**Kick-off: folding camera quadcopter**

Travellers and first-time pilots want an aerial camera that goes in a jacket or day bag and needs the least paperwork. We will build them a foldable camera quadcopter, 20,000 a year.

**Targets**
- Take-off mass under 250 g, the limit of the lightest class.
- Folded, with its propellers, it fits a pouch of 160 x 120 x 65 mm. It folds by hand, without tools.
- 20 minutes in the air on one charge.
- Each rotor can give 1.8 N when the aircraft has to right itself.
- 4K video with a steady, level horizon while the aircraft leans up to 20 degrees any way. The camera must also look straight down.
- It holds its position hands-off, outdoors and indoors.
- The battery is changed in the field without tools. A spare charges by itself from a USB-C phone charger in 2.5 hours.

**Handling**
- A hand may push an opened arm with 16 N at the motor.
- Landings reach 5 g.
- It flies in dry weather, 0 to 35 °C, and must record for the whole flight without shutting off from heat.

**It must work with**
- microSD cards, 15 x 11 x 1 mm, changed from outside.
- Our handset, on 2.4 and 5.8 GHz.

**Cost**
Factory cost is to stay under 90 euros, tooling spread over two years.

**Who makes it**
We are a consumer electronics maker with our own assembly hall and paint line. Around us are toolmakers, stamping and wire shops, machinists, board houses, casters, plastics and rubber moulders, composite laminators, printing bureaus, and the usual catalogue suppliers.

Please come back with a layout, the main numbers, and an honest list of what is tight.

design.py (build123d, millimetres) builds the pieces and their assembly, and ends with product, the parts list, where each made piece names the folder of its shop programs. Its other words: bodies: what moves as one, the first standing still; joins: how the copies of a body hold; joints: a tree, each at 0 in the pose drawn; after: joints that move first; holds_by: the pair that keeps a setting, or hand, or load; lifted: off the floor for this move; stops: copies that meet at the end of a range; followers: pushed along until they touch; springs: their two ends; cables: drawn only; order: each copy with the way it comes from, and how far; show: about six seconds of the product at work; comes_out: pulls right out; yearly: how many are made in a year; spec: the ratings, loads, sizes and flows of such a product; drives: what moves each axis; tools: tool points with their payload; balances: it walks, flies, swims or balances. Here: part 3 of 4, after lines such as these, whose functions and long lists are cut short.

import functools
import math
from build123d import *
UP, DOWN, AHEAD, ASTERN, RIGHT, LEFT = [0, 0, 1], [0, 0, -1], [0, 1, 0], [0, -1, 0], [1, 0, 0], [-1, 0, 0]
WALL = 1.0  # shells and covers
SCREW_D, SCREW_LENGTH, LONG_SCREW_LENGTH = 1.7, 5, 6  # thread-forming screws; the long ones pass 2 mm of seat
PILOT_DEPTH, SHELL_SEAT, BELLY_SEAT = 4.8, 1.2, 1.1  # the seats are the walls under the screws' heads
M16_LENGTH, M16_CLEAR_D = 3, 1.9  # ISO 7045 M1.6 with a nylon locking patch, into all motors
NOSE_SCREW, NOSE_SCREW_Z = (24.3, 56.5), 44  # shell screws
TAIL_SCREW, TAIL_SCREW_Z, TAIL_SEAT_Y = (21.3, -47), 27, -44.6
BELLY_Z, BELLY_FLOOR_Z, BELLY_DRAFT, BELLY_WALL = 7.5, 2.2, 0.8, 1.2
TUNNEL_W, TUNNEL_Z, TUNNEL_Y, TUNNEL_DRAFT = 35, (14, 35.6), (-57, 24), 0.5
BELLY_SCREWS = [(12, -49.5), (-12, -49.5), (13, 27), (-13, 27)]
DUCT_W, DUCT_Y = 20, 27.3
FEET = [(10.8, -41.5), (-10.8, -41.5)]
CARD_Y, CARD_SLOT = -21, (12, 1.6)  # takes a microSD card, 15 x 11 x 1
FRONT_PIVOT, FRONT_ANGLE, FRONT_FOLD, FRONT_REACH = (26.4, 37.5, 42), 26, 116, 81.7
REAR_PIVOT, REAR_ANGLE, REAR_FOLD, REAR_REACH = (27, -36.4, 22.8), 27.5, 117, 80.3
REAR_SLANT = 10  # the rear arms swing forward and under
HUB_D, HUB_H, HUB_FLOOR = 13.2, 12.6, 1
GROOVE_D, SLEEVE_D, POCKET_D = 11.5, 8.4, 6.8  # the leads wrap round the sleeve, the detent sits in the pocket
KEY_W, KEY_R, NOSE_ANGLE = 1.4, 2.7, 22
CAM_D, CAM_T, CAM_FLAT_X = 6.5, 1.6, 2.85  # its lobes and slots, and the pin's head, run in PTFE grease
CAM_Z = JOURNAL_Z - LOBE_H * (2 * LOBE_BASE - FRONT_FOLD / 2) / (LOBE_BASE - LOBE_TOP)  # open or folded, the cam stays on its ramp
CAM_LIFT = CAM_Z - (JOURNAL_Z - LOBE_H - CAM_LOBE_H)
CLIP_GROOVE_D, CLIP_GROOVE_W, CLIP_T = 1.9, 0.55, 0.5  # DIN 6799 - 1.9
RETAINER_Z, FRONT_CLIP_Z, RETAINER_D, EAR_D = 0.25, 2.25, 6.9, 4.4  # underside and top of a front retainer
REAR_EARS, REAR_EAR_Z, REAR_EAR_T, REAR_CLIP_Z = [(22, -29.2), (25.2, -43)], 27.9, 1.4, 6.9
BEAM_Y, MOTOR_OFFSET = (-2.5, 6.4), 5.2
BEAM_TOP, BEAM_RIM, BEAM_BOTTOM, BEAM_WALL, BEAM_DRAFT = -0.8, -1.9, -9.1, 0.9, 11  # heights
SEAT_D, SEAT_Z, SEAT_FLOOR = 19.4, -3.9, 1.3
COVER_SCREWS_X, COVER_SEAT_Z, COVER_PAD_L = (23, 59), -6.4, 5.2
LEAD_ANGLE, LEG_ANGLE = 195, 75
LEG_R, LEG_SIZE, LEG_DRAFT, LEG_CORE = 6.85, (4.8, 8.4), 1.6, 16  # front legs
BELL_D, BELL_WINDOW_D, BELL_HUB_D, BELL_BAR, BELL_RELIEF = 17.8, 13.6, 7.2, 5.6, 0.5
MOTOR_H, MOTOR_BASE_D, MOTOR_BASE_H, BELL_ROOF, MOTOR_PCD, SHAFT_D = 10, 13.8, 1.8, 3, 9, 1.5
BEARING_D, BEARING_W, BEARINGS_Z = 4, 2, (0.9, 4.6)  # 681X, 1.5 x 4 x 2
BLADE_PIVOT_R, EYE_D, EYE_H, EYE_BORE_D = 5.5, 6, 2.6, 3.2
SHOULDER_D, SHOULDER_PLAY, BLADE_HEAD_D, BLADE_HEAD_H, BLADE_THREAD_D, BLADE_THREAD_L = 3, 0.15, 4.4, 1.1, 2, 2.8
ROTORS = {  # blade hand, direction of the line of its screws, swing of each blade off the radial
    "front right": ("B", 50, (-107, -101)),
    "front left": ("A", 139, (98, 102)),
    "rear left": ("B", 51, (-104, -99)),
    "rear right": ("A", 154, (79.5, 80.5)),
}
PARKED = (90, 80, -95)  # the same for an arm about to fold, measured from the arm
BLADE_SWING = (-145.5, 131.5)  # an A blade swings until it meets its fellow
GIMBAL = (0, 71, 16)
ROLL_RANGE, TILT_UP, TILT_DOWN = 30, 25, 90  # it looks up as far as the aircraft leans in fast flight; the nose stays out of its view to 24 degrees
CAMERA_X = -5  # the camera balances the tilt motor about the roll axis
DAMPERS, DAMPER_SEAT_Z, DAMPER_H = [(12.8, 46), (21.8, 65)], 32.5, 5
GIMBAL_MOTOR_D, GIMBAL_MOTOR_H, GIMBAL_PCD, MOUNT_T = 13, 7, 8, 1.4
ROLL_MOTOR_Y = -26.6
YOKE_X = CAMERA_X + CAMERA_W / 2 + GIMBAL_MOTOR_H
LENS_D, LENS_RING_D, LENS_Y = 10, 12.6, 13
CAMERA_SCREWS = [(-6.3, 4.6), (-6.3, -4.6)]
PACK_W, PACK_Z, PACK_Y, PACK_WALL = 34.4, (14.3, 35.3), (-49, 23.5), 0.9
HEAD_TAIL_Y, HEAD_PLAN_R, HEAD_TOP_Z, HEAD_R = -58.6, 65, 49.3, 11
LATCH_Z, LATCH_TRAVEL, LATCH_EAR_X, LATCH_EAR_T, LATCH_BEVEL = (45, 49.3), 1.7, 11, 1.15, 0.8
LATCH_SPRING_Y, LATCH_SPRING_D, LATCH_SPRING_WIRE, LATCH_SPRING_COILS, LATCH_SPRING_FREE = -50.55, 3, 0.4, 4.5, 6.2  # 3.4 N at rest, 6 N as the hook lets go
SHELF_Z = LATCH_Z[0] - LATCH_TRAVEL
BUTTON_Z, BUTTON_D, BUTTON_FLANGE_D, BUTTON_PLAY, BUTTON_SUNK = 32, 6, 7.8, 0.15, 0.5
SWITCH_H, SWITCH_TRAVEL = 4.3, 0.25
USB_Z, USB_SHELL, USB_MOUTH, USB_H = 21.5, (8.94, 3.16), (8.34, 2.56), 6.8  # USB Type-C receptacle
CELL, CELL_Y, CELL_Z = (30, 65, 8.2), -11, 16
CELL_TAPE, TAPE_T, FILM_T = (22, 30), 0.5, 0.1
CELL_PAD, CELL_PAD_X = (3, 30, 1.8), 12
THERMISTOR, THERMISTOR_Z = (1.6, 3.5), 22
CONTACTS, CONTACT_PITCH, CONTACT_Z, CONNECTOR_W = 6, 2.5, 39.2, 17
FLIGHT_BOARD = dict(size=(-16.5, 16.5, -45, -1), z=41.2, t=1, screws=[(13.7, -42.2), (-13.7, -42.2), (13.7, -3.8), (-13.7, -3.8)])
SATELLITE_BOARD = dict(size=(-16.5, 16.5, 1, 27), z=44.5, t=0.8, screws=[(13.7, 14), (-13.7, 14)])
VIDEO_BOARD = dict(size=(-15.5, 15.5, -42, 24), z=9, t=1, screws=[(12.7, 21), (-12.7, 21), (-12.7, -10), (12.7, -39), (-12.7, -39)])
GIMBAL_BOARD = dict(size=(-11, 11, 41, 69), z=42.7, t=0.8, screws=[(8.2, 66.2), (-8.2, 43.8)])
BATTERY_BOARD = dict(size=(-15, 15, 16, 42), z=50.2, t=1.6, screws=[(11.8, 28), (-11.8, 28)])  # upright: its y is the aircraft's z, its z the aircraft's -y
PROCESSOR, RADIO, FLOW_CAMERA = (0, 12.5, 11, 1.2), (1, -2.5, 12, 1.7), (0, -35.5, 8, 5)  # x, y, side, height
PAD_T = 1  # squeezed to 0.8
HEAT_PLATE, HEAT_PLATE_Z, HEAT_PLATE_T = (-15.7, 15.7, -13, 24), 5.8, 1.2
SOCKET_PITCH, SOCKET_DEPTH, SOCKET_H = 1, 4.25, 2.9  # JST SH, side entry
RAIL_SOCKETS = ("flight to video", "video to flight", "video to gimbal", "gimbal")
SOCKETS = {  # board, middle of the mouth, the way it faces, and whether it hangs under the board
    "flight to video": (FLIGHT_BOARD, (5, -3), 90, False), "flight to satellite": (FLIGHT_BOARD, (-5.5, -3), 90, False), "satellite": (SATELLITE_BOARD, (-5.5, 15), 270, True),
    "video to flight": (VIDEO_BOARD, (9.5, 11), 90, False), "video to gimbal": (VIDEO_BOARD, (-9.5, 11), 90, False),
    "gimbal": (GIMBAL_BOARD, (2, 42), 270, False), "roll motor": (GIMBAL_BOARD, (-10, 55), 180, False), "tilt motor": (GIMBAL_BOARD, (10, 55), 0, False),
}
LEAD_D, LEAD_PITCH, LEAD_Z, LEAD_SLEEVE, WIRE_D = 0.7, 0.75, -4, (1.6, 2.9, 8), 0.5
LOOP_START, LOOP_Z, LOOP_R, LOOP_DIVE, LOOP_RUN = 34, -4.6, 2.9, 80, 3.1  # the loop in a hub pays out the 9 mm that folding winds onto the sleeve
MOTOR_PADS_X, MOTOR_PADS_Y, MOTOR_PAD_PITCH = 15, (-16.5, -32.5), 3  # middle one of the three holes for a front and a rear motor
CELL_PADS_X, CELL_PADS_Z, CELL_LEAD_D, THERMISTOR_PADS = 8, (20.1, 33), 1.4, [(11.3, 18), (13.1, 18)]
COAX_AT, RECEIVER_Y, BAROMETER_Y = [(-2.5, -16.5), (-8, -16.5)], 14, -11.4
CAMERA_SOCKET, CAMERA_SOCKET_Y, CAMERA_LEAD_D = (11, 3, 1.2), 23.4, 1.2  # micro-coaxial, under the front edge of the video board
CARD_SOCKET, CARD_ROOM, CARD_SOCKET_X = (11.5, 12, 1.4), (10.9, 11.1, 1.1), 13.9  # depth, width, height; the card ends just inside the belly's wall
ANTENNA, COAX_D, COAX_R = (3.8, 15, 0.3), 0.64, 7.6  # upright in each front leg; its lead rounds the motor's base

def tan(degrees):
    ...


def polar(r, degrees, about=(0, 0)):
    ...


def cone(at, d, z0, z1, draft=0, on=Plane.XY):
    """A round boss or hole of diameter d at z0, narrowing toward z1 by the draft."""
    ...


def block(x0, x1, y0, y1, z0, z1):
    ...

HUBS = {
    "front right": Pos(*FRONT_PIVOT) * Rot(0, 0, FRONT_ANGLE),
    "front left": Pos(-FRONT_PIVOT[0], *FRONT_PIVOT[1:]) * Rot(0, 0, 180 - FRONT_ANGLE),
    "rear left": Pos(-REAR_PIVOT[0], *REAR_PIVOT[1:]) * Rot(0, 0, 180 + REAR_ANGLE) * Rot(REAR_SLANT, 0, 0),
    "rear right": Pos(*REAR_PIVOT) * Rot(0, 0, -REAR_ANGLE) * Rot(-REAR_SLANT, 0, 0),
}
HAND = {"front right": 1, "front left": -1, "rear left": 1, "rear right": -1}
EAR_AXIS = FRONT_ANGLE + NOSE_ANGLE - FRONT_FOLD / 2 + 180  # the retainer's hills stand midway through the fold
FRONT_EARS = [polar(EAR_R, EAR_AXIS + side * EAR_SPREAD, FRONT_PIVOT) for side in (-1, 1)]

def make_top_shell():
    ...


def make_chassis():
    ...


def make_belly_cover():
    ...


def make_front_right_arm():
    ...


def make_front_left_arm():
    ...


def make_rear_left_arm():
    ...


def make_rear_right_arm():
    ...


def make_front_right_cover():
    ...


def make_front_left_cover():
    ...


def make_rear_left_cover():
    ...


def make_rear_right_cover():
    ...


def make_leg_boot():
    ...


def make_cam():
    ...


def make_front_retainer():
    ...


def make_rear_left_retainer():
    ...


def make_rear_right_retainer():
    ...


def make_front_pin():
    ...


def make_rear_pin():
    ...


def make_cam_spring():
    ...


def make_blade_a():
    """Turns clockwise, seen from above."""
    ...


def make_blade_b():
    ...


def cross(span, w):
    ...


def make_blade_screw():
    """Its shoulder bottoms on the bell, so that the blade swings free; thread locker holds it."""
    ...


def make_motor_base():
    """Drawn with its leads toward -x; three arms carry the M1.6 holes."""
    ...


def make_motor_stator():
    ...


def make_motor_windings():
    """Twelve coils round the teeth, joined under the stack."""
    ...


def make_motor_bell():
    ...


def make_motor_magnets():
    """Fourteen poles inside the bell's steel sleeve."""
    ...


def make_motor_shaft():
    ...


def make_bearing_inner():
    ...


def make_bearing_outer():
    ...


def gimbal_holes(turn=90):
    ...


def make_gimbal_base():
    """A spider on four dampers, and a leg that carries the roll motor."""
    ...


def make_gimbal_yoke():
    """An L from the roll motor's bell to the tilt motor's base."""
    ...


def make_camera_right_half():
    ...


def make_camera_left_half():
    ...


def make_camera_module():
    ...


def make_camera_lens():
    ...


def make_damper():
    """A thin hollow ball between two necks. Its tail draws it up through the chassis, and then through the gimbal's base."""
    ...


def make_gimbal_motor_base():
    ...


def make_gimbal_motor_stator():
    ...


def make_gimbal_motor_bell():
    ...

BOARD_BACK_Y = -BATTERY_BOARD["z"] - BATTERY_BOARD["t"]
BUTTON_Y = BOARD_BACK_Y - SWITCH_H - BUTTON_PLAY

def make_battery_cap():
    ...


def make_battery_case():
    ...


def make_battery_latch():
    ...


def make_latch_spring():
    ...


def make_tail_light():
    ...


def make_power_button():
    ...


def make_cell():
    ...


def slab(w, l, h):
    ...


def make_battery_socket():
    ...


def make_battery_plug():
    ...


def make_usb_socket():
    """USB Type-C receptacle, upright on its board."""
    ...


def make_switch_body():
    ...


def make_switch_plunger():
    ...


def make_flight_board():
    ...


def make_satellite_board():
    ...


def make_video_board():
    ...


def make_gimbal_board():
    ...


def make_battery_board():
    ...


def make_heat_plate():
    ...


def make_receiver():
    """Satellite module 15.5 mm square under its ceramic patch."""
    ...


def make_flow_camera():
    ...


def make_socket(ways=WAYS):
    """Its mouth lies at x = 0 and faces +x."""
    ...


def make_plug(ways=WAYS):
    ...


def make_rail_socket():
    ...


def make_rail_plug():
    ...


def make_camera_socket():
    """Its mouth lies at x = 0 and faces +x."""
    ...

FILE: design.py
def make_camera_plug():
    w, _, h = CAMERA_SOCKET
    with BuildPart() as plug:
        add([block(-1.8, 0, 0.98 - w / 2, w / 2 - 0.98, 0.3, 0.9), block(-1.8, 0, 0.6 - w / 2, w / 2 - 0.6, 0.3, 0.6), block(0, 1.2, -w / 2, w / 2, 0.1, h)])
    return plug.part


def make_card_socket():
    """For a microSD card, push-pull. Its mouth lies at x = 0 and faces +x."""
    (deep, w, h), (room, room_w, room_h) = CARD_SOCKET, CARD_ROOM
    lid = (h - room_h) / 2
    with BuildPart() as socket:
        add(block(-deep, 0, -w / 2, w / 2, 0, h))
        add(block(-room, 0, -room_w / 2, room_w / 2, lid, h - lid), mode=Mode.SUBTRACT)
    return socket.part


def make_antenna_socket():
    """U.FL receptacle."""
    with BuildPart() as socket:
        add([slab(2.6, 2.6, 0.35), cone((0, 0), 2, 0.35, 1.25)])
    return socket.part


def make_antenna_plug():
    """U.FL plug; its lead leaves toward +x."""
    with BuildPart() as plug:
        add([cone((0, 0), 2.8, 0.35, 1.9), block(0, 2.8, -0.6, 0.6, 0.8, 1.9)])
        add(cone((0, 0), 1.98, 0, 1.25), mode=Mode.SUBTRACT)
    return plug.part


def screw(d, length, head_d, head_h, point):
    with BuildPart() as part:
        with BuildSketch(Plane.XZ):
            Polygon((0, -length), (point[0] / 2, -length), (d / 2, point[1] - length), (d / 2, 0), (head_d / 2, 0), (head_d / 2, 0.55 * head_h), (0.33 * head_d, head_h), (0, head_h), align=None)
        revolve(axis=Axis.Z)
        with BuildSketch(Plane.XY.offset(head_h)):
            Polygon(*cross(0.55 * head_d, 0.45), align=None)
        extrude(amount=-0.6 * head_h, mode=Mode.SUBTRACT)
    return part.part


def make_clip():
    with BuildPart() as clip:
        with BuildSketch():
            Circle(2.25)
            Circle(CLIP_GROOVE_D / 2, mode=Mode.SUBTRACT)
            Polygon((0, 0.8), (0, -0.8), (-0.8, -0.8), (-2.5, -1.2), (-2.5, 1.2), (-0.8, 0.8), align=None, mode=Mode.SUBTRACT)
        extrude(amount=CLIP_T)
    return clip.part


def make_foot():
    with BuildPart() as foot:
        add(cone((0, 0), 8, 0, -BELLY_FLOOR_Z, 13))
        fillet(foot.edges().group_by(Axis.Z)[0], 0.7)
    return foot.part


def make_tapping_screw():
    return screw(SCREW_D, SCREW_LENGTH, 3.2, 1.4, (0.3, 1.4))


def make_long_screw():
    return screw(SCREW_D, LONG_SCREW_LENGTH, 3.2, 1.4, (0.3, 1.4))


def make_motor_screw():
    return screw(1.6, M16_LENGTH, 3.2, 1.3, (1.2, 0.2))


def make_cell_tape():
    return slab(*CELL_TAPE, TAPE_T)


def make_cell_pad():
    return slab(*CELL_PAD)


def make_cell_film():
    return slab(*CELL_TAPE, FILM_T)


def make_thermistor():
    side, length = THERMISTOR
    with BuildPart() as bead:
        add(slab(length, side, side))
        fillet(bead.edges(), 0.3)
    return bead.part


def make_processor():
    return slab(PROCESSOR[2], *PROCESSOR[2:])


def make_thermal_pad():
    return slab(PROCESSOR[2] - 1, PROCESSOR[2] - 1, PAD_T)


def make_radio():
    return slab(RADIO[2], *RADIO[2:])


def make_lead_sleeve():
    """Shrunk over the three leads and glued to the channel's wall, so that no pull reaches the windings."""
    w, h, length = LEAD_SLEEVE
    with BuildPart() as sleeve:
        with BuildSketch(Plane.YZ):
            RectangleRounded(w, h, 0.7)
            RectangleRounded(w - 0.5, h - 0.5, 0.45, mode=Mode.SUBTRACT)
        extrude(amount=length)
    return sleeve.part


def make_barometer_foam():
    """A hood over the barometer, against light and draughts."""
    with BuildPart() as foam:
        add(slab(4.2, 4.2, 3))
        add(slab(3.1, 3.1, 1.3), mode=Mode.SUBTRACT)
    return foam.part


def make_antenna():
    return slab(*ANTENNA)


# ---------------------------------------------------------------- places

CORNERS = list(HUBS)
FRONT, REAR = CORNERS[:2], CORNERS[2:]
REACH = {c: FRONT_REACH if c in FRONT else REAR_REACH for c in CORNERS}
FOLD = {c: FRONT_FOLD if c in FRONT else REAR_FOLD for c in CORNERS}
BEAMS = {c: HUBS[c] * Rot(0 if c in FRONT else -HAND[c] * REAR_SLANT, 0, 0) for c in CORNERS}
SEATS = {c: BEAMS[c] * Pos(REACH[c], HAND[c] * MOTOR_OFFSET, SEAT_Z) * Rot(0, 0, HAND[c] * (LEAD_ANGLE - 180)) for c in CORNERS}
BELLS = {c: Pos(SEATS[c].position) * Rot(0, 0, ROTORS[c][1]) for c in CORNERS}
BLADES = {(c, k): BELLS[c] * Rot(0, 0, 180 * k) * Pos(BLADE_PIVOT_R, 0, MOTOR_H) * Rot(0, 0, ROTORS[c][2][k]) for c in CORNERS for k in (0, 1)}
CLIPS = {c: HUBS[c] * Pos(0, 0, FRONT_CLIP_Z if c in FRONT else REAR_CLIP_Z) for c in CORNERS}
LEAD_Y = BEAM_Y[1] - BEAM_WALL - (BEAM_RIM + 0.01 - LEAD_Z) * tan(BEAM_DRAFT) - LEAD_SLEEVE[0] / 2 / math.cos(math.radians(BEAM_DRAFT))  # the leads run along the channel's outer wall
OVER = Rot(180, 0, 0)  # upside down
GIMBAL_SCREW_FACES = [Pos(0, 0, -MOUNT_T) * OVER, Pos(0, 0, GIMBAL_MOTOR_H + MOUNT_T)]
GIMBAL_AT = Pos(*GIMBAL)
CAMERA_AT = GIMBAL_AT * Pos(CAMERA_X, 0, 0)
ROLL_MOTOR = GIMBAL_AT * Plane((0, ROLL_MOTOR_Y, 0), x_dir=(0, 0, 1), z_dir=(0, 1, 0)).location
TILT_MOTOR = GIMBAL_AT * Plane((YOKE_X, 0, 0), x_dir=(0, 1, 0), z_dir=(-1, 0, 0)).location
BATTERY_BOARD_AT = Plane.XZ.offset(BATTERY_BOARD["z"]).location
BATTERY_BOARD_TOP = Plane.XZ.offset(-BOARD_BACK_Y).location
CELLS_Z = [CELL_Z + k * (CELL[2] + FILM_T) for k in range(2)]
THERMISTOR_Y = CELL_Y - CELL[1] / 2 + 3 - THERMISTOR[0] / 2
LEGS = {c: BEAMS[c] * Pos(FRONT_REACH, HAND[c] * MOTOR_OFFSET) * Rot(0, 0, HAND[c] * LEG_ANGLE) * Pos(LEG_R, 0) for c in FRONT}
ANTENNA_Z = SEAT_Z - LEG_CORE + ANTENNA[1] / 2 + 0.2
ANTENNAS = {c: LEGS[c] * Pos(LEG_SIZE[0] / 2 - WALL - 0.05 - (BEAM_RIM - ANTENNA_Z) * tan(LEG_DRAFT), 0, ANTENNA_Z) * Rot(0, LEG_DRAFT - 90, 0) * Rot(0, 0, 90) for c in FRONT}
ANTENNA_SOCKETS = {c: Pos(*at, VIDEO_BOARD["z"]) * OVER for c, at in zip(FRONT, COAX_AT)}
ANTENNA_PLUGS = {c: ANTENNA_SOCKETS[c] * Rot(0, 0, -heading) for c, heading in zip(FRONT, (30, 90))}


def pair(*places):
    return [p for x, y in places for p in ((x, y), (-x, y))]


def top_of(board):
    return board["z"] + board["t"]


def socket_place(board, at, facing, hangs):
    return Pos(*at, board["z"] if hangs else top_of(board)) * Rot(0, 0, facing) * Rot(180 * hangs, 0, 0)


SOCKET_PLACES = {name: socket_place(*row) for name, row in SOCKETS.items()}
SIGNAL_SOCKETS = [name for name in SOCKETS if name not in RAIL_SOCKETS]
CAMERA_SOCKET_AT = socket_place(VIDEO_BOARD, (0, CAMERA_SOCKET_Y), 90, True)
CARD_SOCKET_AT = socket_place(VIDEO_BOARD, (CARD_SOCKET_X, CARD_Y), 0, True)


if __name__ == "__main__":
    tapping_screw, long_screw, motor_screw, blade_screw = make_tapping_screw(), make_long_screw(), make_motor_screw(), make_blade_screw()
    cam, cam_spring, clip, front_pin, rear_pin, front_retainer = make_cam(), make_cam_spring(), make_clip(), make_front_pin(), make_rear_pin(), make_front_retainer()
    motor_base, motor_stator, motor_windings, motor_bell = make_motor_base(), make_motor_stator(), make_motor_windings(), make_motor_bell()
    motor_magnets, motor_shaft, bearing_inner, bearing_outer = make_motor_magnets(), make_motor_shaft(), make_bearing_inner(), make_bearing_outer()
    gimbal_motor_base, gimbal_motor_stator, gimbal_motor_bell = make_gimbal_motor_base(), make_gimbal_motor_stator(), make_gimbal_motor_bell()
    blade_a, blade_b, leg_boot, foot, damper = make_blade_a(), make_blade_b(), make_leg_boot(), make_foot(), make_damper()
    socket, plug, cell, cell_pad, lead_sleeve = make_socket(), make_plug(), make_cell(), make_cell_pad(), make_lead_sleeve()
    rail_socket, rail_plug, antenna, antenna_socket, antenna_plug = make_rail_socket(), make_rail_plug(), make_antenna(), make_antenna_socket(), make_antenna_plug()

    assembly = Compound(children=[
        Location() * make_chassis(),  # Chassis-1
        Location() * make_top_shell(),  # Top shell-1
        Location() * make_belly_cover(),  # Belly cover-1
        *[Pos(*at, z - SHELL_SEAT) * OVER * tapping_screw for place, z in ((NOSE_SCREW, NOSE_SCREW_Z), (TAIL_SCREW, TAIL_SCREW_Z)) for at in pair(place)],  # Shell screw
        *[Pos(*at, BELLY_Z - BELLY_SEAT) * OVER * tapping_screw for at in BELLY_SCREWS],  # Belly screw
        *[Pos(*at, BELLY_FLOOR_Z) * foot for at in FEET],  # Foot

        HUBS["front right"] * make_front_right_arm(),  # Front right arm-1
        HUBS["front left"] * make_front_left_arm(),  # Front left arm-1
        HUBS["rear left"] * make_rear_left_arm(),  # Rear left arm-1
        HUBS["rear right"] * make_rear_right_arm(),  # Rear right arm-1
        BEAMS["front right"] * make_front_right_cover(),  # Front right cover-1
        BEAMS["front left"] * make_front_left_cover(),  # Front left cover-1
        BEAMS["rear left"] * make_rear_left_cover(),  # Rear left cover-1
        BEAMS["rear right"] * make_rear_right_cover(),  # Rear right cover-1
        *[BEAMS[c] * Pos(x, HAND[c] * sum(BEAM_Y) / 2, COVER_SEAT_Z - WALL) * OVER * tapping_screw for c in CORNERS for x in COVER_SCREWS_X],  # Cover screw
        *[LEGS[c] * Pos(0, 0, -FRONT_PIVOT[2]) * leg_boot for c in FRONT],  # Leg boot
        *[ANTENNAS[c] * antenna for c in FRONT],  # Antenna
        *[BEAMS[c] * Pos(COVER_SCREWS_X[0] + 4, HAND[c] * LEAD_Y, LEAD_Z) * Rot(-HAND[c] * BEAM_DRAFT, 0, 0) * lead_sleeve for c in CORNERS],  # Lead sleeve
        *[HUBS[c] * Pos(0, 0, HUB_FLOOR - HUB_H) * cam_spring for c in CORNERS],  # Cam spring
        *[HUBS[c] * Pos(0, 0, CAM_Z) * Rot(0, 0, HAND[c] * NOSE_ANGLE) * cam for c in CORNERS],  # Cam
        *[HUBS[c] * Rot(0, 0, HAND[c] * (EAR_AXIS - FRONT_ANGLE)) * front_retainer for c in FRONT],  # Front retainer
        HUBS["rear left"] * make_rear_left_retainer(),  # Rear left retainer-1
        HUBS["rear right"] * make_rear_right_retainer(),  # Rear right retainer-1
        *[Pos(side * x, y, FRONT_PIVOT[2] + FRONT_CLIP_Z) * long_screw for side in (1, -1) for x, y in FRONT_EARS],  # Front retainer screw
        *[Pos(side * x, y, REAR_EAR_Z + REAR_EAR_T) * tapping_screw for side in (-1, 1) for x, y in REAR_EARS],  # Rear retainer screw
        *[HUBS[c] * front_pin for c in FRONT],  # Front pin
        *[HUBS[c] * rear_pin for c in REAR],  # Rear pin
        *[CLIPS[c] * clip for c in CORNERS],  # E-clip

        *[SEATS[c] * motor_base for c in CORNERS],  # Motor base
        *[SEATS[c] * motor_stator for c in CORNERS],  # Motor stator
        *[SEATS[c] * motor_windings for c in CORNERS],  # Motor windings
        *[SEATS[c] * Pos(0, 0, z) * bearing_outer for c in CORNERS for z in BEARINGS_Z],  # Motor bearing outer ring
        *[BELLS[c] * Pos(0, 0, z) * bearing_inner for c in CORNERS for z in BEARINGS_Z],  # Motor bearing inner ring
        *[BELLS[c] * motor_shaft for c in CORNERS],  # Motor shaft
        *[BELLS[c] * motor_magnets for c in CORNERS],  # Motor magnets
        *[BELLS[c] * motor_bell for c in CORNERS],  # Motor bell
        *[SEATS[c] * Pos(*polar(MOTOR_PCD / 2, 120 * k), -SEAT_FLOOR) * OVER * motor_screw for c in CORNERS for k in range(3)],  # Motor screw
        *[place * blade_a for (c, _), place in BLADES.items() if ROTORS[c][0] == "A"],  # Propeller blade A
        *[place * blade_b for (c, _), place in BLADES.items() if ROTORS[c][0] == "B"],  # Propeller blade B
        *[place * blade_screw for place in BLADES.values()],  # Blade screw

        Pos(0, 0, FLIGHT_BOARD["z"]) * make_flight_board(),  # Flight board-1
        Pos(0, 0, CONTACT_Z) * make_battery_plug(),  # Battery plug-1
        Pos(0, BAROMETER_Y, top_of(FLIGHT_BOARD)) * make_barometer_foam(),  # Barometer foam-1
        Pos(0, 0, SATELLITE_BOARD["z"]) * make_satellite_board(),  # Satellite board-1
        Pos(0, RECEIVER_Y, top_of(SATELLITE_BOARD)) * make_receiver(),  # Satellite receiver-1
        Pos(0, 0, GIMBAL_BOARD["z"]) * make_gimbal_board(),  # Gimbal board-1
        *[Pos(*at, top_of(board)) * tapping_screw for board in (FLIGHT_BOARD, SATELLITE_BOARD, GIMBAL_BOARD) for at in board["screws"]],  # Board screw
        Pos(0, 0, VIDEO_BOARD["z"]) * make_video_board(),  # Video board-1
        Pos(*PROCESSOR[:2], VIDEO_BOARD["z"]) * OVER * make_processor(),  # Image processor-1
        Pos(*RADIO[:2], VIDEO_BOARD["z"]) * OVER * make_radio(),  # Radio module-1
        Pos(*FLOW_CAMERA[:2], VIDEO_BOARD["z"]) * OVER * make_flow_camera(),  # Positioning camera-1
        Pos(*PROCESSOR[:2], VIDEO_BOARD["z"] - PROCESSOR[3]) * OVER * make_thermal_pad(),  # Thermal pad-1
        Location() * make_heat_plate(),  # Heat sink-1
        *[Pos(*at, VIDEO_BOARD["z"] - HEAT_PLATE_T) * OVER * long_screw for at in VIDEO_BOARD["screws"][:3]],  # Heat sink screw
        *[Pos(*at, VIDEO_BOARD["z"]) * OVER * tapping_screw for at in VIDEO_BOARD["screws"][3:]],  # Video screw
        *[ANTENNA_SOCKETS[c] * antenna_socket for c in FRONT],  # Antenna socket
        *[ANTENNA_PLUGS[c] * antenna_plug for c in FRONT],  # Antenna plug
        CAMERA_SOCKET_AT * make_camera_socket(),  # Camera socket-1
        CAMERA_SOCKET_AT * make_camera_plug(),  # Camera plug-1
        CARD_SOCKET_AT * make_card_socket(),  # Card socket-1
        *[SOCKET_PLACES[name] * socket for name in SIGNAL_SOCKETS],  # Socket
        *[SOCKET_PLACES[name] * plug for name in SIGNAL_SOCKETS],  # Plug
        *[SOCKET_PLACES[name] * rail_socket for name in RAIL_SOCKETS],  # Rail socket
        *[SOCKET_PLACES[name] * rail_plug for name in RAIL_SOCKETS],  # Rail plug

        *[Pos(*at, DAMPER_SEAT_Z + DAMPER_H / 2) * damper for at in pair(*DAMPERS)],  # Damper
        GIMBAL_AT * make_gimbal_base(),  # Gimbal base-1
        GIMBAL_AT * make_gimbal_yoke(),  # Gimbal yoke-1
        *[place * gimbal_motor_base for place in (ROLL_MOTOR, TILT_MOTOR)],  # Gimbal motor base
        *[place * gimbal_motor_stator for place in (ROLL_MOTOR, TILT_MOTOR)],  # Gimbal motor stator
        *[place * gimbal_motor_bell for place in (ROLL_MOTOR, TILT_MOTOR)],  # Gimbal motor bell
        *[place * face * Pos(*at) * motor_screw for place in (ROLL_MOTOR, TILT_MOTOR) for face in GIMBAL_SCREW_FACES for at in gimbal_holes(0)],  # Gimbal screw
        CAMERA_AT * make_camera_right_half(),  # Camera right half-1
        CAMERA_AT * make_camera_left_half(),  # Camera left half-1
        CAMERA_AT * make_camera_module(),  # Camera module-1
        CAMERA_AT * make_camera_lens(),  # Camera lens-1
        *[CAMERA_AT * Pos(-SHELL_SEAT, *at) * Rot(0, -90, 0) * tapping_screw for at in CAMERA_SCREWS],  # Camera screw

        Location() * make_battery_case(),  # Battery case-1
        Location() * make_battery_cap(),  # Battery cap-1
        Location() * make_battery_latch(),  # Battery latch-1
        Pos(0, LATCH_SPRING_Y, SHELF_Z) * make_latch_spring(),  # Latch spring-1
        Location() * make_tail_light(),  # Tail light lens-1
        Plane.XZ.offset(-BUTTON_Y).location * Pos(0, BUTTON_Z) * make_power_button(),  # Power button-1
        BATTERY_BOARD_AT * make_battery_board(),  # Battery board-1
        *[BATTERY_BOARD_AT * Pos(*at) * OVER * tapping_screw for at in BATTERY_BOARD["screws"]],  # Battery board screw
        BATTERY_BOARD_TOP * Pos(0, BUTTON_Z) * make_switch_body(),  # Switch body-1
        BATTERY_BOARD_TOP * Pos(0, BUTTON_Z) * make_switch_plunger(),  # Switch plunger-1
        BATTERY_BOARD_TOP * Pos(0, USB_Z) * make_usb_socket(),  # USB socket-1
        Pos(0, 0, CONTACT_Z) * make_battery_socket(),  # Battery socket-1
        *[Pos(0, CELL_Y, z) * cell for z in CELLS_Z],  # Cell
        Pos(0, CELL_Y, CELL_Z - TAPE_T) * make_cell_tape(),  # Cell tape-1
        Pos(0, CELL_Y, CELL_Z + CELL[2]) * make_cell_film(),  # Cell film-1
        *[Pos(*at, CELLS_Z[1] + CELL[2]) * cell_pad for at in pair((CELL_PAD_X, CELL_Y))],  # Cell pad
        Pos(0, THERMISTOR_Y, THERMISTOR_Z - THERMISTOR[0] / 2) * make_thermistor(),  # Cell thermistor-1
    ])


# ---------------------------------------------------------------- product

def named(piece, *numbers):
    return [f"{piece}-{n}" for n in numbers or (1,)]


def ones(*pieces):
    return [f"{piece}-1" for piece in pieces]


def share(piece, corner, each=1):
    """The copies of a piece that belong to one corner."""
    first = CORNERS.index(corner) * each + 1
    return named(piece, *range(first, first + each))


def point(place, *local):
    return [round(v, 3) for v in (place * Pos(*local or (0, 0, 0))).position]


def way(place, *local):
    return [round(v, 5) for v in (place * Pos(*local)).position - place.position]


def put(copies, direction=None, travel=15):
    return {"put": copies, "from": direction, "travel": travel} if direction else {"put": copies}


def made(folder, material, finish):
    return {"folder": folder, "material": material, "finish": finish}


def unit(name, material, finish, grams, **more):
    return {"bought": name, "material": material, "finish": finish, "grams": grams, **more}


def tapped(d, pitch, places, z0, z1):
    return [{"male": False, "d": d, "pitch": pitch, "from": [*at, z0], "to": [*at, z1]} for at in places]


def headings(points):
    legs = [(b - a).normalized() for a, b in zip(points, points[1:])]
    return [(a + b).normalized() for a, b in zip(legs[:1] + legs, legs + legs[-1:])]


def cable(d, finish, *stretches):
    """Stretches of (body, points); the cable runs through each point toward the next."""
    bodies, points = zip(*((body, Vector(*p)) for body, points in stretches for p in points))
    return {"d": d, "finish": finish, "through": [[body, [round(v, 2) for v in p], [round(v, 3) for v in h]] for body, p, h in zip(bodies, points, headings(points))]}


def hub_loop(corner, r, step):
    """A lead's slack loop at radius r in a hub's groove, and its rise to the body."""
    middle, bend, dive = (GROOVE_D + SLEEVE_D) / 4, LOOP_R, LOOP_DIVE
    along, up = polar(2 * bend, 90 - dive, (0, LOOP_Z - bend))  # unrolled: the middle of the loop's bottom bend
    run = 0 if corner in FRONT else LOOP_RUN
    wrap = lambda rows: [point(HUBS[corner], *polar(r, HAND[corner] * (LOOP_START + math.degrees(s / middle))), z) for s, z in rows]
    loop = wrap([*(polar(bend + step, 90 - a, (0, LOOP_Z - bend)) for a in (0, dive / 2, dive)), *(polar(bend - step, a, (along, up)) for a in (-90 - dive / 2, -90))])
    return loop, wrap([*(polar(bend - step, a, (along + run, up)) for a in ((-90, -45, 0) if run else (-45, 0))), (along + run + bend - step, -3)])


def motor_lead(corner, phase):
    """From the windings along the arm, round the hub in a slack loop, and over the flight board's edge to its pad."""
    hand, reach, side, step = HAND[corner], REACH[corner], 1 if "right" in corner else -1, (phase - 1) * LEAD_PITCH
    beam = [point(BEAMS[corner], x, hand * y, z + step * rise) for x, y, z, rise in (
        (reach - 4.8, 3.2 + step, -1.6, 0), (reach - 6.6, 2.1 + 0.4 * step, -4, 0.8), (reach - 11.5, 2, -4.3, 1),
        *((x, LEAD_Y, LEAD_Z, 1) for x in (reach - 19.5, reach - 24, COVER_SCREWS_X[0] + 3, COVER_SCREWS_X[0] - 2)), (14, 2.3, -4.3, 1), (7.5, 2.2, -4.6, 1), (5.2, 2, -4.6, 1))]
    loop, rise = hub_loop(corner, (GROOVE_D + SLEEVE_D + 2 * COAX_D * (corner in FRONT)) / 4, step)
    pad_y, top = MOTOR_PADS_Y[corner in REAR] + (phase - 1) * MOTOR_PAD_PITCH * (1 if corner in FRONT else -1), top_of(FLIGHT_BOARD)
    if corner in FRONT:
        inside = [(21.4, 39 + step, 42.2), (19.5, 37.4 + step, 44.2), (16.6 - step, 33, 43.4), (17, 24, 39 + step), (17.2, 17, 38.5 + step), (17.5, pad_y + 16, 38.5 + step), (17.6, pad_y + 12, 38.8 + step), (17.8, pad_y + 7, 41.5), (16.6, pad_y + 3.2, top + 2)]
    else:
        inside = [(22.2, -35.2 - step, 23.5), (21.2, -35.2 - step, 27.5), (19.2, -34.5 - step, 32), (18.6, MOTOR_PADS_Y[1] - 1.5 * step, 36.5), (18.5, pad_y, top - 0.5), (17, pad_y, top + 1.9)]
    inside += [(MOTOR_PADS_X + 0.3, pad_y + 0.7 * (corner in FRONT), top + 1.2), (MOTOR_PADS_X, pad_y, top)]
    return cable(LEAD_D, ("black", "white", "red")[phase] + " plastic", (f"{corner} arm", beam + loop), ("frame", rise + [(side * x, y, z) for x, y, z in inside]))


def antenna_lead(corner):
    """Up the leg, round the motor's base, along the arm and round the hub beside the motor's leads, down the duct and under the video board."""
    hand, reach, motor, wall_y = HAND[corner], FRONT_REACH, (FRONT_REACH, MOTOR_OFFSET), sum(BEAM_Y) - LEAD_Y
    leg = [(*polar(r, LEG_ANGLE + angle, motor), z) for r, angle, z in ((7.2, 0, ANTENNA_Z), (7.3, 0, SEAT_Z - 3), (COAX_R, 13, SEAT_Z + 0.2), *((COAX_R, a, SEAT_Z + 0.6) for a in (35, 60, 85, 108)))]
    beam = [(reach - 7.6, 2.6, SEAT_Z + 0.3), (reach - 9.6, 1.4, -4.4), (reach - 14, 1.2, -4.3), *((x, wall_y, LEAD_Z) for x in (reach - 19.5, reach - 24, COVER_SCREWS_X[0] + 3, COVER_SCREWS_X[0] - 2)),
            (14, 1.4, -4.3), (7.5, 1.4, -4.6), (4.9, 1.4, -4.6)]
    loop, rise = hub_loop(corner, (GROOVE_D + SLEEVE_D - 2 * LEAD_D) / 4, 0)
    x, under = DUCT_W / 2 - 1.4, VIDEO_BOARD["z"] - 1.4
    inside = [(22, 39.3, 42.6), (19.8, 38.6, 45.3), (16, 35, 45.3), (11.5, 30.5, 40), (x, DUCT_Y + 0.4, 32), (x, DUCT_Y, 17), (x, DUCT_Y, under + 3), (x, DUCT_Y - 2.5, under + 0.2), (x, DUCT_Y - 5.5, under), (x, 10, under), (x, -7.5, under)]
    return cable(COAX_D, "grey plastic", (f"{corner} arm", [point(BEAMS[corner], x, hand * y, z) for x, y, z in leg + beam] + loop),
                 ("frame", rise + [(hand * x, y, z) for x, y, z in inside] + [point(ANTENNA_PLUGS[corner], x, 0, 1.3) for x in (5, 2.8)]))


def cell_lead(cell, side):
    """From a tab across the pack to the far hole: long enough to be soldered while the head lies open beside the case."""
    z, pad_z, bow, board = CELLS_Z[cell] + CELL[2] / 2, CELL_PADS_Z[cell], side * (1, -1)[cell], -BATTERY_BOARD["z"]
    lift = (4.6 if bow > 0 else -2.6) if cell == 0 else (4 if bow > 0 else -1)
    end, tab = CELL_Y - CELL[1] / 2, CELL_PADS_X + 4
    points = [(tab, end, z), (tab - 1.3, end - 2, z + 0.3 * lift), (5, end - 2.4, z + lift), (-2, end - 2.4, z + lift), (0.8 - CELL_PADS_X, board + 2.8, pad_z + 0.2 * (z + lift - pad_z)), (-CELL_PADS_X, board, pad_z)]
    return cable(CELL_LEAD_D, "red plastic" if bow < 0 else "black plastic", ("battery", [(side * x, y, z) for x, y, z in points]))


def thermistor_lead(side, pad_x, pad_z):
    """From the bead in a slack loop across the cells' ends, and into its hole."""
    z, board = THERMISTOR_Z + 0.3 * side, -BATTERY_BOARD["z"]
    loop = [(-THERMISTOR[1] / 2, THERMISTOR_Y, z), (-6, THERMISTOR_Y, z + 0.8), (-8, THERMISTOR_Y - 1.4, z + 1.2), (-5, THERMISTOR_Y - 2.6, z + 1.2), (9, THERMISTOR_Y - 2.6, z + 1.6), (13.6, THERMISTOR_Y - 4, z + 1.4)]
    return cable(WIRE_D, "white plastic", ("battery", [*loop, (pad_x + 0.6, board + 2, pad_z + 1.5), (pad_x, board, pad_z)]))


def harness(first, last, *stretches):
    """Wires that fan out of the first plug, run as a round bundle, and fan into the last plug, or end in a motor. The middle one of seven is the bundle's core."""
    wires = [(colour, polar(WIRE_D, angle)) for colour, angle in zip(("red", "yellow", "white", "blue", "grey", "black"), (180, 120, 240, 60, 300, 0))]
    if first in RAIL_SOCKETS:
        wires.insert(3, ("green", (0, 0)))
    middle = (len(wires) - 1) / 2
    fan = lambda name, k: [point(SOCKET_PLACES[name], x, spread * SOCKET_PITCH * (k - middle), 1.5) for x, spread in ((1.6, 1), (3, 0.7))] if name else []
    bodies, points = zip(*((body, Vector(*p)) for body, points in stretches for p in points))
    across, frames = Vector(*way(SOCKET_PLACES[first], 0, 1, 0)), []
    for at, heading in zip(points, headings([Vector(*fan(first, middle)[1]), *points])[1:]):
        across = (across - heading * across.dot(heading)).normalized()
        frames.append(Plane(at, x_dir=across, z_dir=heading))
    return [cable(WIRE_D, f"{colour} plastic", ("frame", fan(first, k)), *((body, [frame.from_local_coords(at)]) for body, frame in zip(bodies, frames)), ("frame", fan(last, k)[::-1]))
            for k, (colour, at) in enumerate(wires)]


def down_the_duct(x):
    return [(x, DUCT_Y, 32), (x, DUCT_Y, 17), (x, DUCT_Y - 1.3, 12.9), (x, DUCT_Y - 5, top_of(VIDEO_BOARD) + 1.5)]


def arm_steps(corner):
    name, up, down = corner.capitalize(), way(HUBS[corner], 0, 0, 1), way(HUBS[corner], 0, 0, -1)
    end, n = corner.split()[0].capitalize(), CORNERS.index(corner) % 2 + 1
    screws = named(f"{end} retainer screw", 2 * n - 1, 2 * n)
    pin = [put(named(f"{end} pin", n), down, 25), put(share("E-clip", corner), way(CLIPS[corner], 1, 0, 0), 10)]
    antenna = [put(share("Antenna", corner), way(ANTENNAS[corner], 0, -1, 0), 20)] if corner in FRONT else []
    steps = [put(ones(f"{name} arm")), *antenna, put(stator_side(corner) + rotor_side(corner), UP), put(share("Motor screw", corner, 3), DOWN), put(share("Lead sleeve", corner), UP),
             put(ones(f"{name} cover"), UP), put(share("Cover screw", corner, 2), DOWN), put(share("Cam spring", corner), up), put(share("Cam", corner), up)]
    if corner in FRONT:
        return [{"group": f"{corner} arm", "steps": [*steps, put([RETAINERS[corner]], up), *pin, put(share("Leg boot", corner), DOWN)]},
                put([f"@{corner} arm"], UP, 50), put(screws, UP)]
    return [put([RETAINERS[corner]], up, 25), put(screws, UP), {"group": f"{corner} arm", "steps": steps}, put([f"@{corner} arm"], down, 30), *pin]


def stator_side(corner):
    return [*share("Motor base", corner), *share("Motor stator", corner), *share("Motor windings", corner), *share("Motor bearing outer ring", corner, 2)]


def rotor_side(corner):
    return [*share("Motor bell", corner), *share("Motor magnets", corner), *share("Motor shaft", corner), *share("Motor bearing inner ring", corner, 2)]


def gimbal_motor(n):
    return [f"Gimbal motor {part}-{n}" for part in ("base", "stator", "bell")]


def sockets_on(board):
    return [name for name, row in SOCKETS.items() if row[0] is board]


def connector(half, name):
    """The copy of the socket or the plug at one end of a harness."""
    return f"Rail {half}-{RAIL_SOCKETS.index(name) + 1}" if name in RAIL_SOCKETS else f"{half.capitalize()}-{SIGNAL_SOCKETS.index(name) + 1}"


def plug_step(name):
    return put([connector("plug", name)], way(SOCKET_PLACES[name], 1, 0, 0), 6)


def socket_steps(board, *plugged):
    """A board's sockets, and the harnesses that are plugged into it on the bench."""
    return [*(put([connector("socket", name)], way(SOCKET_PLACES[name], 0, 0, 1)) for name in sockets_on(board)), *map(plug_step, plugged)]


def parked(corner):
    """Rotor and blades turned to lie along the arm, for folding."""
    line, *swings = PARKED
    heading = BEAMS[corner].orientation.Z
    turn = round((heading + HAND[corner] * line - ROTORS[corner][1] + 180) % 360 - 180, 1)
    return {f"{corner} rotor": turn, **{f"{corner} blade {k + 1}": HAND[corner] * swings[k] - ROTORS[corner][2][k] for k in (0, 1)}}


RETAINERS = dict(zip(CORNERS, [*named("Front retainer", 1, 2), *ones("Rear left retainer", "Rear right retainer")]))
BLADE_COPIES = {(c, k): f"Propeller blade {ROTORS[c][0]}-{2 * (c in REAR) + k + 1}" for c, k in BLADES}

BOARD_COPIES = {"Flight board-1": FLIGHT_BOARD, "Satellite board-1": SATELLITE_BOARD, "Video board-1": VIDEO_BOARD, "Gimbal board-1": GIMBAL_BOARD}
SPIN = {c: -360 if ROTORS[c][0] == "A" else 360 for c in CORNERS}
CHAMPAGNE, GREY = "#d3cdc6 paint", "#8d8a86 plastic"
MOTOR = "brushless outrunner motor 1503, 2750 KV, 7.4 V, 1.2 A in hover and 4.6 A at peak, sensorless"
GIMBAL_MOTOR = "brushless gimbal motor 1003 with ball bearings and Hall angle encoder, 7.4 V, 0.4 A"
CAMERA = "4K camera module, 110 degree lens, with inertial sensor and micro-coaxial lead"
SWITCH = "tactile switch 6 x 6 x 4.3, surface mount, 3.2 N"

product = {
    "name": "Folding camera quadcopter drone, 249 g",
    "yearly": 20000,
    "balances": True,
    "pieces": {
        "Chassis": made("chassis", "PC-ABS", CHAMPAGNE),
        "Top shell": made("top_shell", "ABS", CHAMPAGNE),
        "Belly cover": made("belly_cover", "ABS", CHAMPAGNE),
        **{f"{c.capitalize()} arm": made(f"{c.replace(' ', '_')}_arm", "PA6-GF30", CHAMPAGNE) for c in CORNERS},
        **{f"{c.capitalize()} cover": made(f"{c.replace(' ', '_')}_cover", "ABS", CHAMPAGNE) for c in CORNERS},
        "Front retainer": made("front_retainer", "PA6-GF30", "black plastic"),
        "Rear left retainer": made("rear_left_retainer", "PA6-GF30", "black plastic"),
        "Rear right retainer": made("rear_right_retainer", "PA6-GF30", "black plastic"),
        "Cam": made("cam", "acetal (POM)", "white plastic"),
        "Cam spring": made("cam_spring", "spring steel", "steel"),
        "Front pin": made("front_pin", "stainless steel 420", "stainless steel"),
        "Rear pin": made("rear_pin", "stainless steel 420", "stainless steel"),
        "Leg boot": made("leg_boot", "TPU", "grey rubber"),
        "Propeller blade A": made("blade_a", "PA6-GF30", "#484848 plastic"),
        "Propeller blade B": made("blade_b", "PA6-GF30", "#484848 plastic"),
        "Blade screw": {**made("blade_screw", "bolt steel 23MnB4", "blackened steel"),
                        "threads": [{"male": True, "d": BLADE_THREAD_D, "pitch": 0.4, "from": [0, 0, -0.4], "to": [0, 0, -BLADE_THREAD_L]}]},
        "Heat sink": made("heat_plate", "aluminium A380", "aluminium"),
        "Gimbal base": made("gimbal_base", "PA6-GF30", "black plastic"),
        "Gimbal yoke": made("gimbal_yoke", "PA6-GF30", "black plastic"),
        "Camera right half": made("camera_right_half", "ABS", GREY),
        "Camera left half": made("camera_left_half", "ABS", GREY),
        "Damper": made("damper", "silicone", "grey rubber"),
        "Battery case": made("battery_case", "ABS V0", GREY),
        "Battery cap": made("battery_cap", "ABS V0", CHAMPAGNE),
        "Battery latch": made("battery_latch", "ABS V0", CHAMPAGNE),
        "Latch spring": made("latch_spring", "stainless steel 304", "stainless steel"),
        "Tail light lens": made("tail_light", "PC", "#5fe08c plastic"),  # translucent, and green only while it is lit
        "Power button": made("power_button", "ABS V0", GREY),
        **{f"{name.capitalize()} board": made(f"{name}_board", "FR4", "green") for name in ("flight", "satellite", "video", "gimbal", "battery")},

        **{f"{use} screw": {"bought": f"TAPPING {SCREW_D}x{SCREW_LENGTH}"} for use in ("Shell", "Belly", "Cover", "Rear retainer", "Board", "Video", "Camera", "Battery board")},
        **{f"{use} screw": {"bought": f"TAPPING {SCREW_D}x{LONG_SCREW_LENGTH}"} for use in ("Front retainer", "Heat sink")},
        **{f"{use} screw": {"bought": f"ISO7045 M1.6x{M16_LENGTH}"} for use in ("Motor", "Gimbal")},
        "E-clip": {"bought": f"DIN6799 {CLIP_GROOVE_D}"},
        "Foot": {"bought": f"FOOT 8x{BELLY_FLOOR_Z}"},
        "Motor base": unit(MOTOR, "aluminium", "aluminium", 0.8, threads=tapped(1.6, 0.35, [polar(MOTOR_PCD / 2, 120 * k) for k in range(3)], 0, MOTOR_BASE_H)),
        "Motor stator": unit(MOTOR, "electrical steel", "#303030 paint", 1.7),
        "Motor windings": unit(MOTOR, "copper", "#a8641e paint", 1.9),
        "Motor bell": unit(MOTOR, "aluminium and steel", "#d9d9d9 paint", 2.2, threads=tapped(BLADE_THREAD_D, 0.4, pair((BLADE_PIVOT_R, 0)), MOTOR_H - BELL_RELIEF, MOTOR_H - BELL_ROOF)),
        "Motor magnets": unit(MOTOR, "neodymium", "nickel", 0.9),
        "Motor shaft": unit(MOTOR, "stainless steel", "stainless steel", 0.15),
        "Motor bearing inner ring": unit(MOTOR, "bearing steel", "steel", 0.04),
        "Motor bearing outer ring": unit(MOTOR, "bearing steel", "steel", 0.08),
        "Gimbal motor base": unit(GIMBAL_MOTOR, "aluminium", "black anodised", 0.8, threads=tapped(1.6, 0.35, gimbal_holes(0), 0, 1.8)),
        "Gimbal motor stator": unit(GIMBAL_MOTOR, "copper on silicon steel", "copper", 1.3),
        "Gimbal motor bell": unit(GIMBAL_MOTOR, "aluminium and steel", "black anodised", 1.6, threads=tapped(1.6, 0.35, gimbal_holes(0), GIMBAL_MOTOR_H, GIMBAL_MOTOR_H - 1.8)),
        "Camera module": unit(CAMERA, "plastic and glass", "black plastic", 3.2),
        "Camera lens": unit(CAMERA, "glass", "clear", 0.15),
        "Positioning camera": unit("optical flow camera module 8 x 8 x 5, 3.3 V", "plastic and glass", "black plastic", 0.4),
        "Image processor": unit("4K image processor with memory, BGA 11 x 11, 1.2 W", "silicon in epoxy", "black plastic", 0.3),
        "Radio module": unit("Wi-Fi module 2.4 and 5.8 GHz, 12 x 12, 3.3 V", "shielded board", "nickel", 0.6),
        "Satellite receiver": unit("satellite receiver SAM-M8Q with patch antenna, 3.3 V", "ceramic on a board", "#c9b89a plastic", 5.5),
        "Antenna": unit("self-adhesive flexible antenna 2.4 and 5.8 GHz", "polyimide", "black plastic", 0.05),
        "Antenna socket": unit("U.FL receptacle", "brass", "gold", 0.02),
        "Antenna plug": unit("U.FL plug for a 0.64 mm coaxial lead", "brass", "gold", 0.04),
        "Camera socket": unit("micro-coaxial receptacle, 16 ways, 0.5 mm pitch", "LCP and phosphor bronze", "nickel", 0.06),
        "Camera plug": unit("micro-coaxial plug, 16 ways, 0.5 mm pitch", "LCP and phosphor bronze", "nickel", 0.05),
        "Card socket": unit("microSD socket, push-pull, 12 x 11.5 x 1.4", "LCP and stainless steel", "nickel", 0.3),
        "Thermal pad": unit("thermal pad 10 x 10 x 1, 3 W/mK", "silicone", "blue rubber", 0.25),
        "Socket": unit("JST SH socket, 6 ways, side entry, 1 A", "PA6", "white plastic", 0.1),
        "Plug": unit("JST SH plug, 6 ways, 1 A", "PA6", "white plastic", 0.06),
        "Rail socket": unit("JST SH socket, 7 ways, side entry, 1 A", "PA6", "white plastic", 0.11),
        "Rail plug": unit("JST SH plug, 7 ways, 1 A", "PA6", "white plastic", 0.07),
        "Battery plug": unit("blade battery plug, 6 ways, 2.5 mm pitch, 7 A a blade", "PA6 and brass", "black plastic", 0.6),
        "Battery socket": unit("blade battery socket, 6 ways, 2.5 mm pitch, 7 A a blade", "PA6 and phosphor bronze", "black plastic", 0.6),
        "USB socket": unit("USB Type-C receptacle, upright, power only, 3 A", "stainless steel", "stainless steel", 0.5),
        "Switch body": unit(SWITCH, "PA6", "black plastic", 0.25),
        "Switch plunger": unit(SWITCH, "acetal", "grey plastic", 0.03),
        "Cell": unit("lithium polymer pouch cell 823065, 3.7 V, 1.6 Ah, 10 C", "cell in aluminium foil", "aluminium", 31),
        "Lead sleeve": unit("heat-shrink sleeve 3 mm, 8 long", "polyolefin", "black plastic", 0.02),
        "Cell tape": unit("double-sided foam tape 0.5 mm", "foam", "white", 0.05),
        "Barometer foam": unit("self-adhesive open-cell foam hood 4 x 4 x 3", "foam", "black", 0.01),
        "Cell pad": unit("self-adhesive soft foam strip 3 x 30 x 1.8", "foam", "black", 0.02),
        "Cell film": unit("double-sided film tape 0.1 mm", "PET", "white", 0.07),
        "Cell thermistor": unit("NTC thermistor 100k, epoxy bead on leads", "epoxy", "black plastic", 0.05),
    },
    "bodies": {
        "frame": ["Chassis-1"],
        **{f"{c} arm": [*ones(f"{c.capitalize()} arm", f"{c.capitalize()} cover"), *share("Cover screw", c, 2), *stator_side(c), *share("Motor screw", c, 3), *share("Cam spring", c), *share("Lead sleeve", c),
                        *(share("Leg boot", c) + share("Antenna", c) if c in FRONT else [])] for c in CORNERS},
        **{f"{c} cam": share("Cam", c) for c in CORNERS},
        **{f"{c} rotor": rotor_side(c) + share("Blade screw", c, 2) for c in CORNERS},
        **{f"{c} blade {k + 1}": [copy] for (c, k), copy in BLADE_COPIES.items()},
        "yoke": ["Gimbal yoke-1", "Gimbal motor bell-1", *gimbal_motor(2)[:2], *named("Gimbal screw", *range(4, 10))],
        "camera": [*ones("Camera right half", "Camera left half", "Camera module", "Camera lens"), "Gimbal motor bell-2", *named("Gimbal screw", 10, 11, 12), *named("Camera screw", 1, 2)],
        "battery": [*ones("Battery case", "Battery cap", "Latch spring", "Tail light lens", "Battery board", "Switch body", "USB socket", "Battery socket", "Cell tape", "Cell film", "Cell thermistor"),
                    *named("Battery board screw", 1, 2), *named("Cell", 1, 2), *named("Cell pad", 1, 2)],
        "latch": ["Battery latch-1"],
        "power key": ["Power button-1"],
        "plunger": ["Switch plunger-1"],
    },
    "joins": [
        *([f"Foot-{n}", "Belly cover-1", "glue"] for n in (1, 2)),
        *([*share("Antenna", c), f"{c.capitalize()} arm-1", "glue"] for c in FRONT),
        *([f"{c.split()[0].capitalize()} pin-{CORNERS.index(c) % 2 + 1}", RETAINERS[c], "press"] for c in CORNERS),
        *([*share("Leg boot", c), f"{c.capitalize()} arm-1", "glue"] for c in FRONT),
        *([f"Damper-{n}", held, "snap"] for n in range(1, 5) for held in ones("Chassis", "Gimbal base")),
        *([connector("socket", name), copy, "solder"] for copy, board in BOARD_COPIES.items() for name in sockets_on(board)),
        *([connector("plug", name), connector("socket", name), "press"] for name in SOCKETS),  # a friction lock, which a hand pulls apart
        *([part, "Video board-1", "solder"] for part in ones("Image processor", "Radio module", "Positioning camera", "Camera socket", "Card socket") + named("Antenna socket", 1, 2)),
        *([f"Antenna plug-{n}", f"Antenna socket-{n}", "press"] for n in (1, 2)), ["Camera plug-1", "Camera socket-1", "press"],
        *([part, "Battery board-1", "solder"] for part in ones("Switch body", "USB socket", "Battery socket")),
        ["Battery plug-1", "Flight board-1", "solder"], ["Satellite receiver-1", "Satellite board-1", "solder"],
        *([*share("Lead sleeve", c), f"{c.capitalize()} arm-1", "glue"] for c in CORNERS), ["Camera lens-1", "Camera module-1", "glue"],
        ["Thermal pad-1", "Image processor-1", "glue"], ["Tail light lens-1", "Battery cap-1", "glue"], ["Battery cap-1", "Battery case-1", "weld"],  # ultrasonic
        ["Barometer foam-1", "Flight board-1", "glue"], ["Camera module-1", "Camera right half-1", "glue"],
        ["Cell tape-1", "Battery case-1", "glue"],  # the cells slide in on wet neutral-curing (alkoxy) silicone adhesive
        ["Cell tape-1", "Cell-1", "glue"], ["Cell thermistor-1", "Cell-1", "glue"], *(["Cell film-1", f"Cell-{n}", "glue"] for n in (1, 2)), *([f"Cell pad-{n}", "Cell-2", "glue"] for n in (1, 2)),
    ],
    "joints": [
        *({"name": f"{c} fold", "type": "hinge", "on": "frame", "moves": f"{c} arm", "at": point(HUBS[c]), "axis": way(HUBS[c], 0, 0, -HAND[c]), "range": [0, FOLD[c]], "lifted": True,
           "holds_by": [*share("Cam", c), RETAINERS[c]],
           "after": {**parked(c), **({**parked(c.replace("front", "rear")), f"{c.replace('front', 'rear')} fold": REAR_FOLD} if c in FRONT else {})}} for c in CORNERS),
        *({"name": f"{c} cam", "type": "slide", "on": f"{c} arm", "moves": f"{c} cam", "at": point(HUBS[c], 0, 0, CAM_Z), "axis": way(HUBS[c], 0, 0, 1), "range": [-CAM_LIFT - 0.1, 0.1]} for c in CORNERS),
        *({"name": f"{c} rotor", "type": "hinge", "on": f"{c} arm", "moves": f"{c} rotor", "at": point(SEATS[c]), "axis": UP} for c in CORNERS),
        *({"name": f"{c} blade {k + 1}", "type": "hinge", "on": f"{c} rotor", "moves": f"{c} blade {k + 1}", "at": point(place), "axis": UP, "holds_by": "load",
           "range": sorted(a * (1 if ROTORS[c][0] == "A" else -1) - ROTORS[c][2][k] for a in BLADE_SWING), "after": {f"{c} blade {2 - k}": -ROTORS[c][2][1 - k]}} for (c, k), place in BLADES.items()),
        {"name": "gimbal roll", "type": "hinge", "on": "frame", "moves": "yoke", "at": point(ROLL_MOTOR), "axis": AHEAD, "range": [-ROLL_RANGE, ROLL_RANGE]},
        {"name": "gimbal tilt", "type": "hinge", "on": "yoke", "moves": "camera", "at": point(TILT_MOTOR), "axis": LEFT, "range": [-TILT_UP, TILT_DOWN]},
        {"name": "battery", "type": "slide", "on": "frame", "moves": "battery", "at": [0, PACK_Y[0], sum(PACK_Z) / 2], "axis": ASTERN, "range": [0, PACK_Y[1] - TUNNEL_Y[0]],
         "comes_out": True, "after": {"latch": LATCH_TRAVEL}, "holds_by": ones("Battery latch", "Top shell")},
        {"name": "latch", "type": "slide", "on": "battery", "moves": "latch", "at": [0, LATCH_SPRING_Y, LATCH_Z[1]], "axis": DOWN, "range": [0, LATCH_TRAVEL]},
        {"name": "power key", "type": "slide", "on": "battery", "moves": "power key", "at": [0, HEAD_TAIL_Y, BUTTON_Z], "axis": AHEAD, "range": [0, BUTTON_PLAY + SWITCH_TRAVEL], "holds_by": "hand"},  # the switch's dome returns it
        {"name": "plunger", "type": "slide", "on": "battery", "moves": "plunger", "at": [0, BOARD_BACK_Y, BUTTON_Z], "axis": AHEAD, "range": [0, SWITCH_TRAVEL]},  # inside the bought switch
    ],
    "stops": [
        *({"joint": f"{c} fold", "at": at, "between": [f"{c.capitalize()} arm-1", "Chassis-1"]} for c in CORNERS for at in (0, FOLD[c])),
        *({"joint": "latch", "at": at, "between": ones("Battery latch", "Battery cap")} for at in (0, LATCH_TRAVEL)),
    ],
    "followers": [
        *({"joint": f"{c} cam", "between": [*share("Cam", c), RETAINERS[c]], "toward": 1} for c in CORNERS),
        {"joint": "plunger", "between": ones("Switch plunger", "Power button"), "toward": -1},
    ],
    "springs": [
        *({"copy": share("Cam spring", c)[0], "from": [f"{c} arm", point(HUBS[c], 0, 0, HUB_FLOOR - HUB_H)], "to": [f"{c} cam", point(HUBS[c], 0, 0, CAM_Z - CAM_T)]} for c in CORNERS),
        {"copy": "Latch spring-1", "from": ["battery", [0, LATCH_SPRING_Y, SHELF_Z]], "to": ["latch", [0, LATCH_SPRING_Y, LATCH_Z[1] - WALL]]},
    ],
    "drives": [
        *({"joint": f"{c} rotor", "by": [*share("Motor stator", c), *share("Motor bell", c)], "rated": 0.009, "peak": 0.016, "speed": 84000} for c in CORNERS),
        *({"joint": joint, "by": gimbal_motor(n)[1:], "rated": 0.003, "peak": 0.005, "speed": 100} for n, joint in enumerate(("gimbal roll", "gimbal tilt"), 1)),
    ],
    "tools": [{"on": "Camera lens-1", "at": point(CAMERA_AT, 0, LENS_Y - 0.2, 0), "payload_kg": 0}],
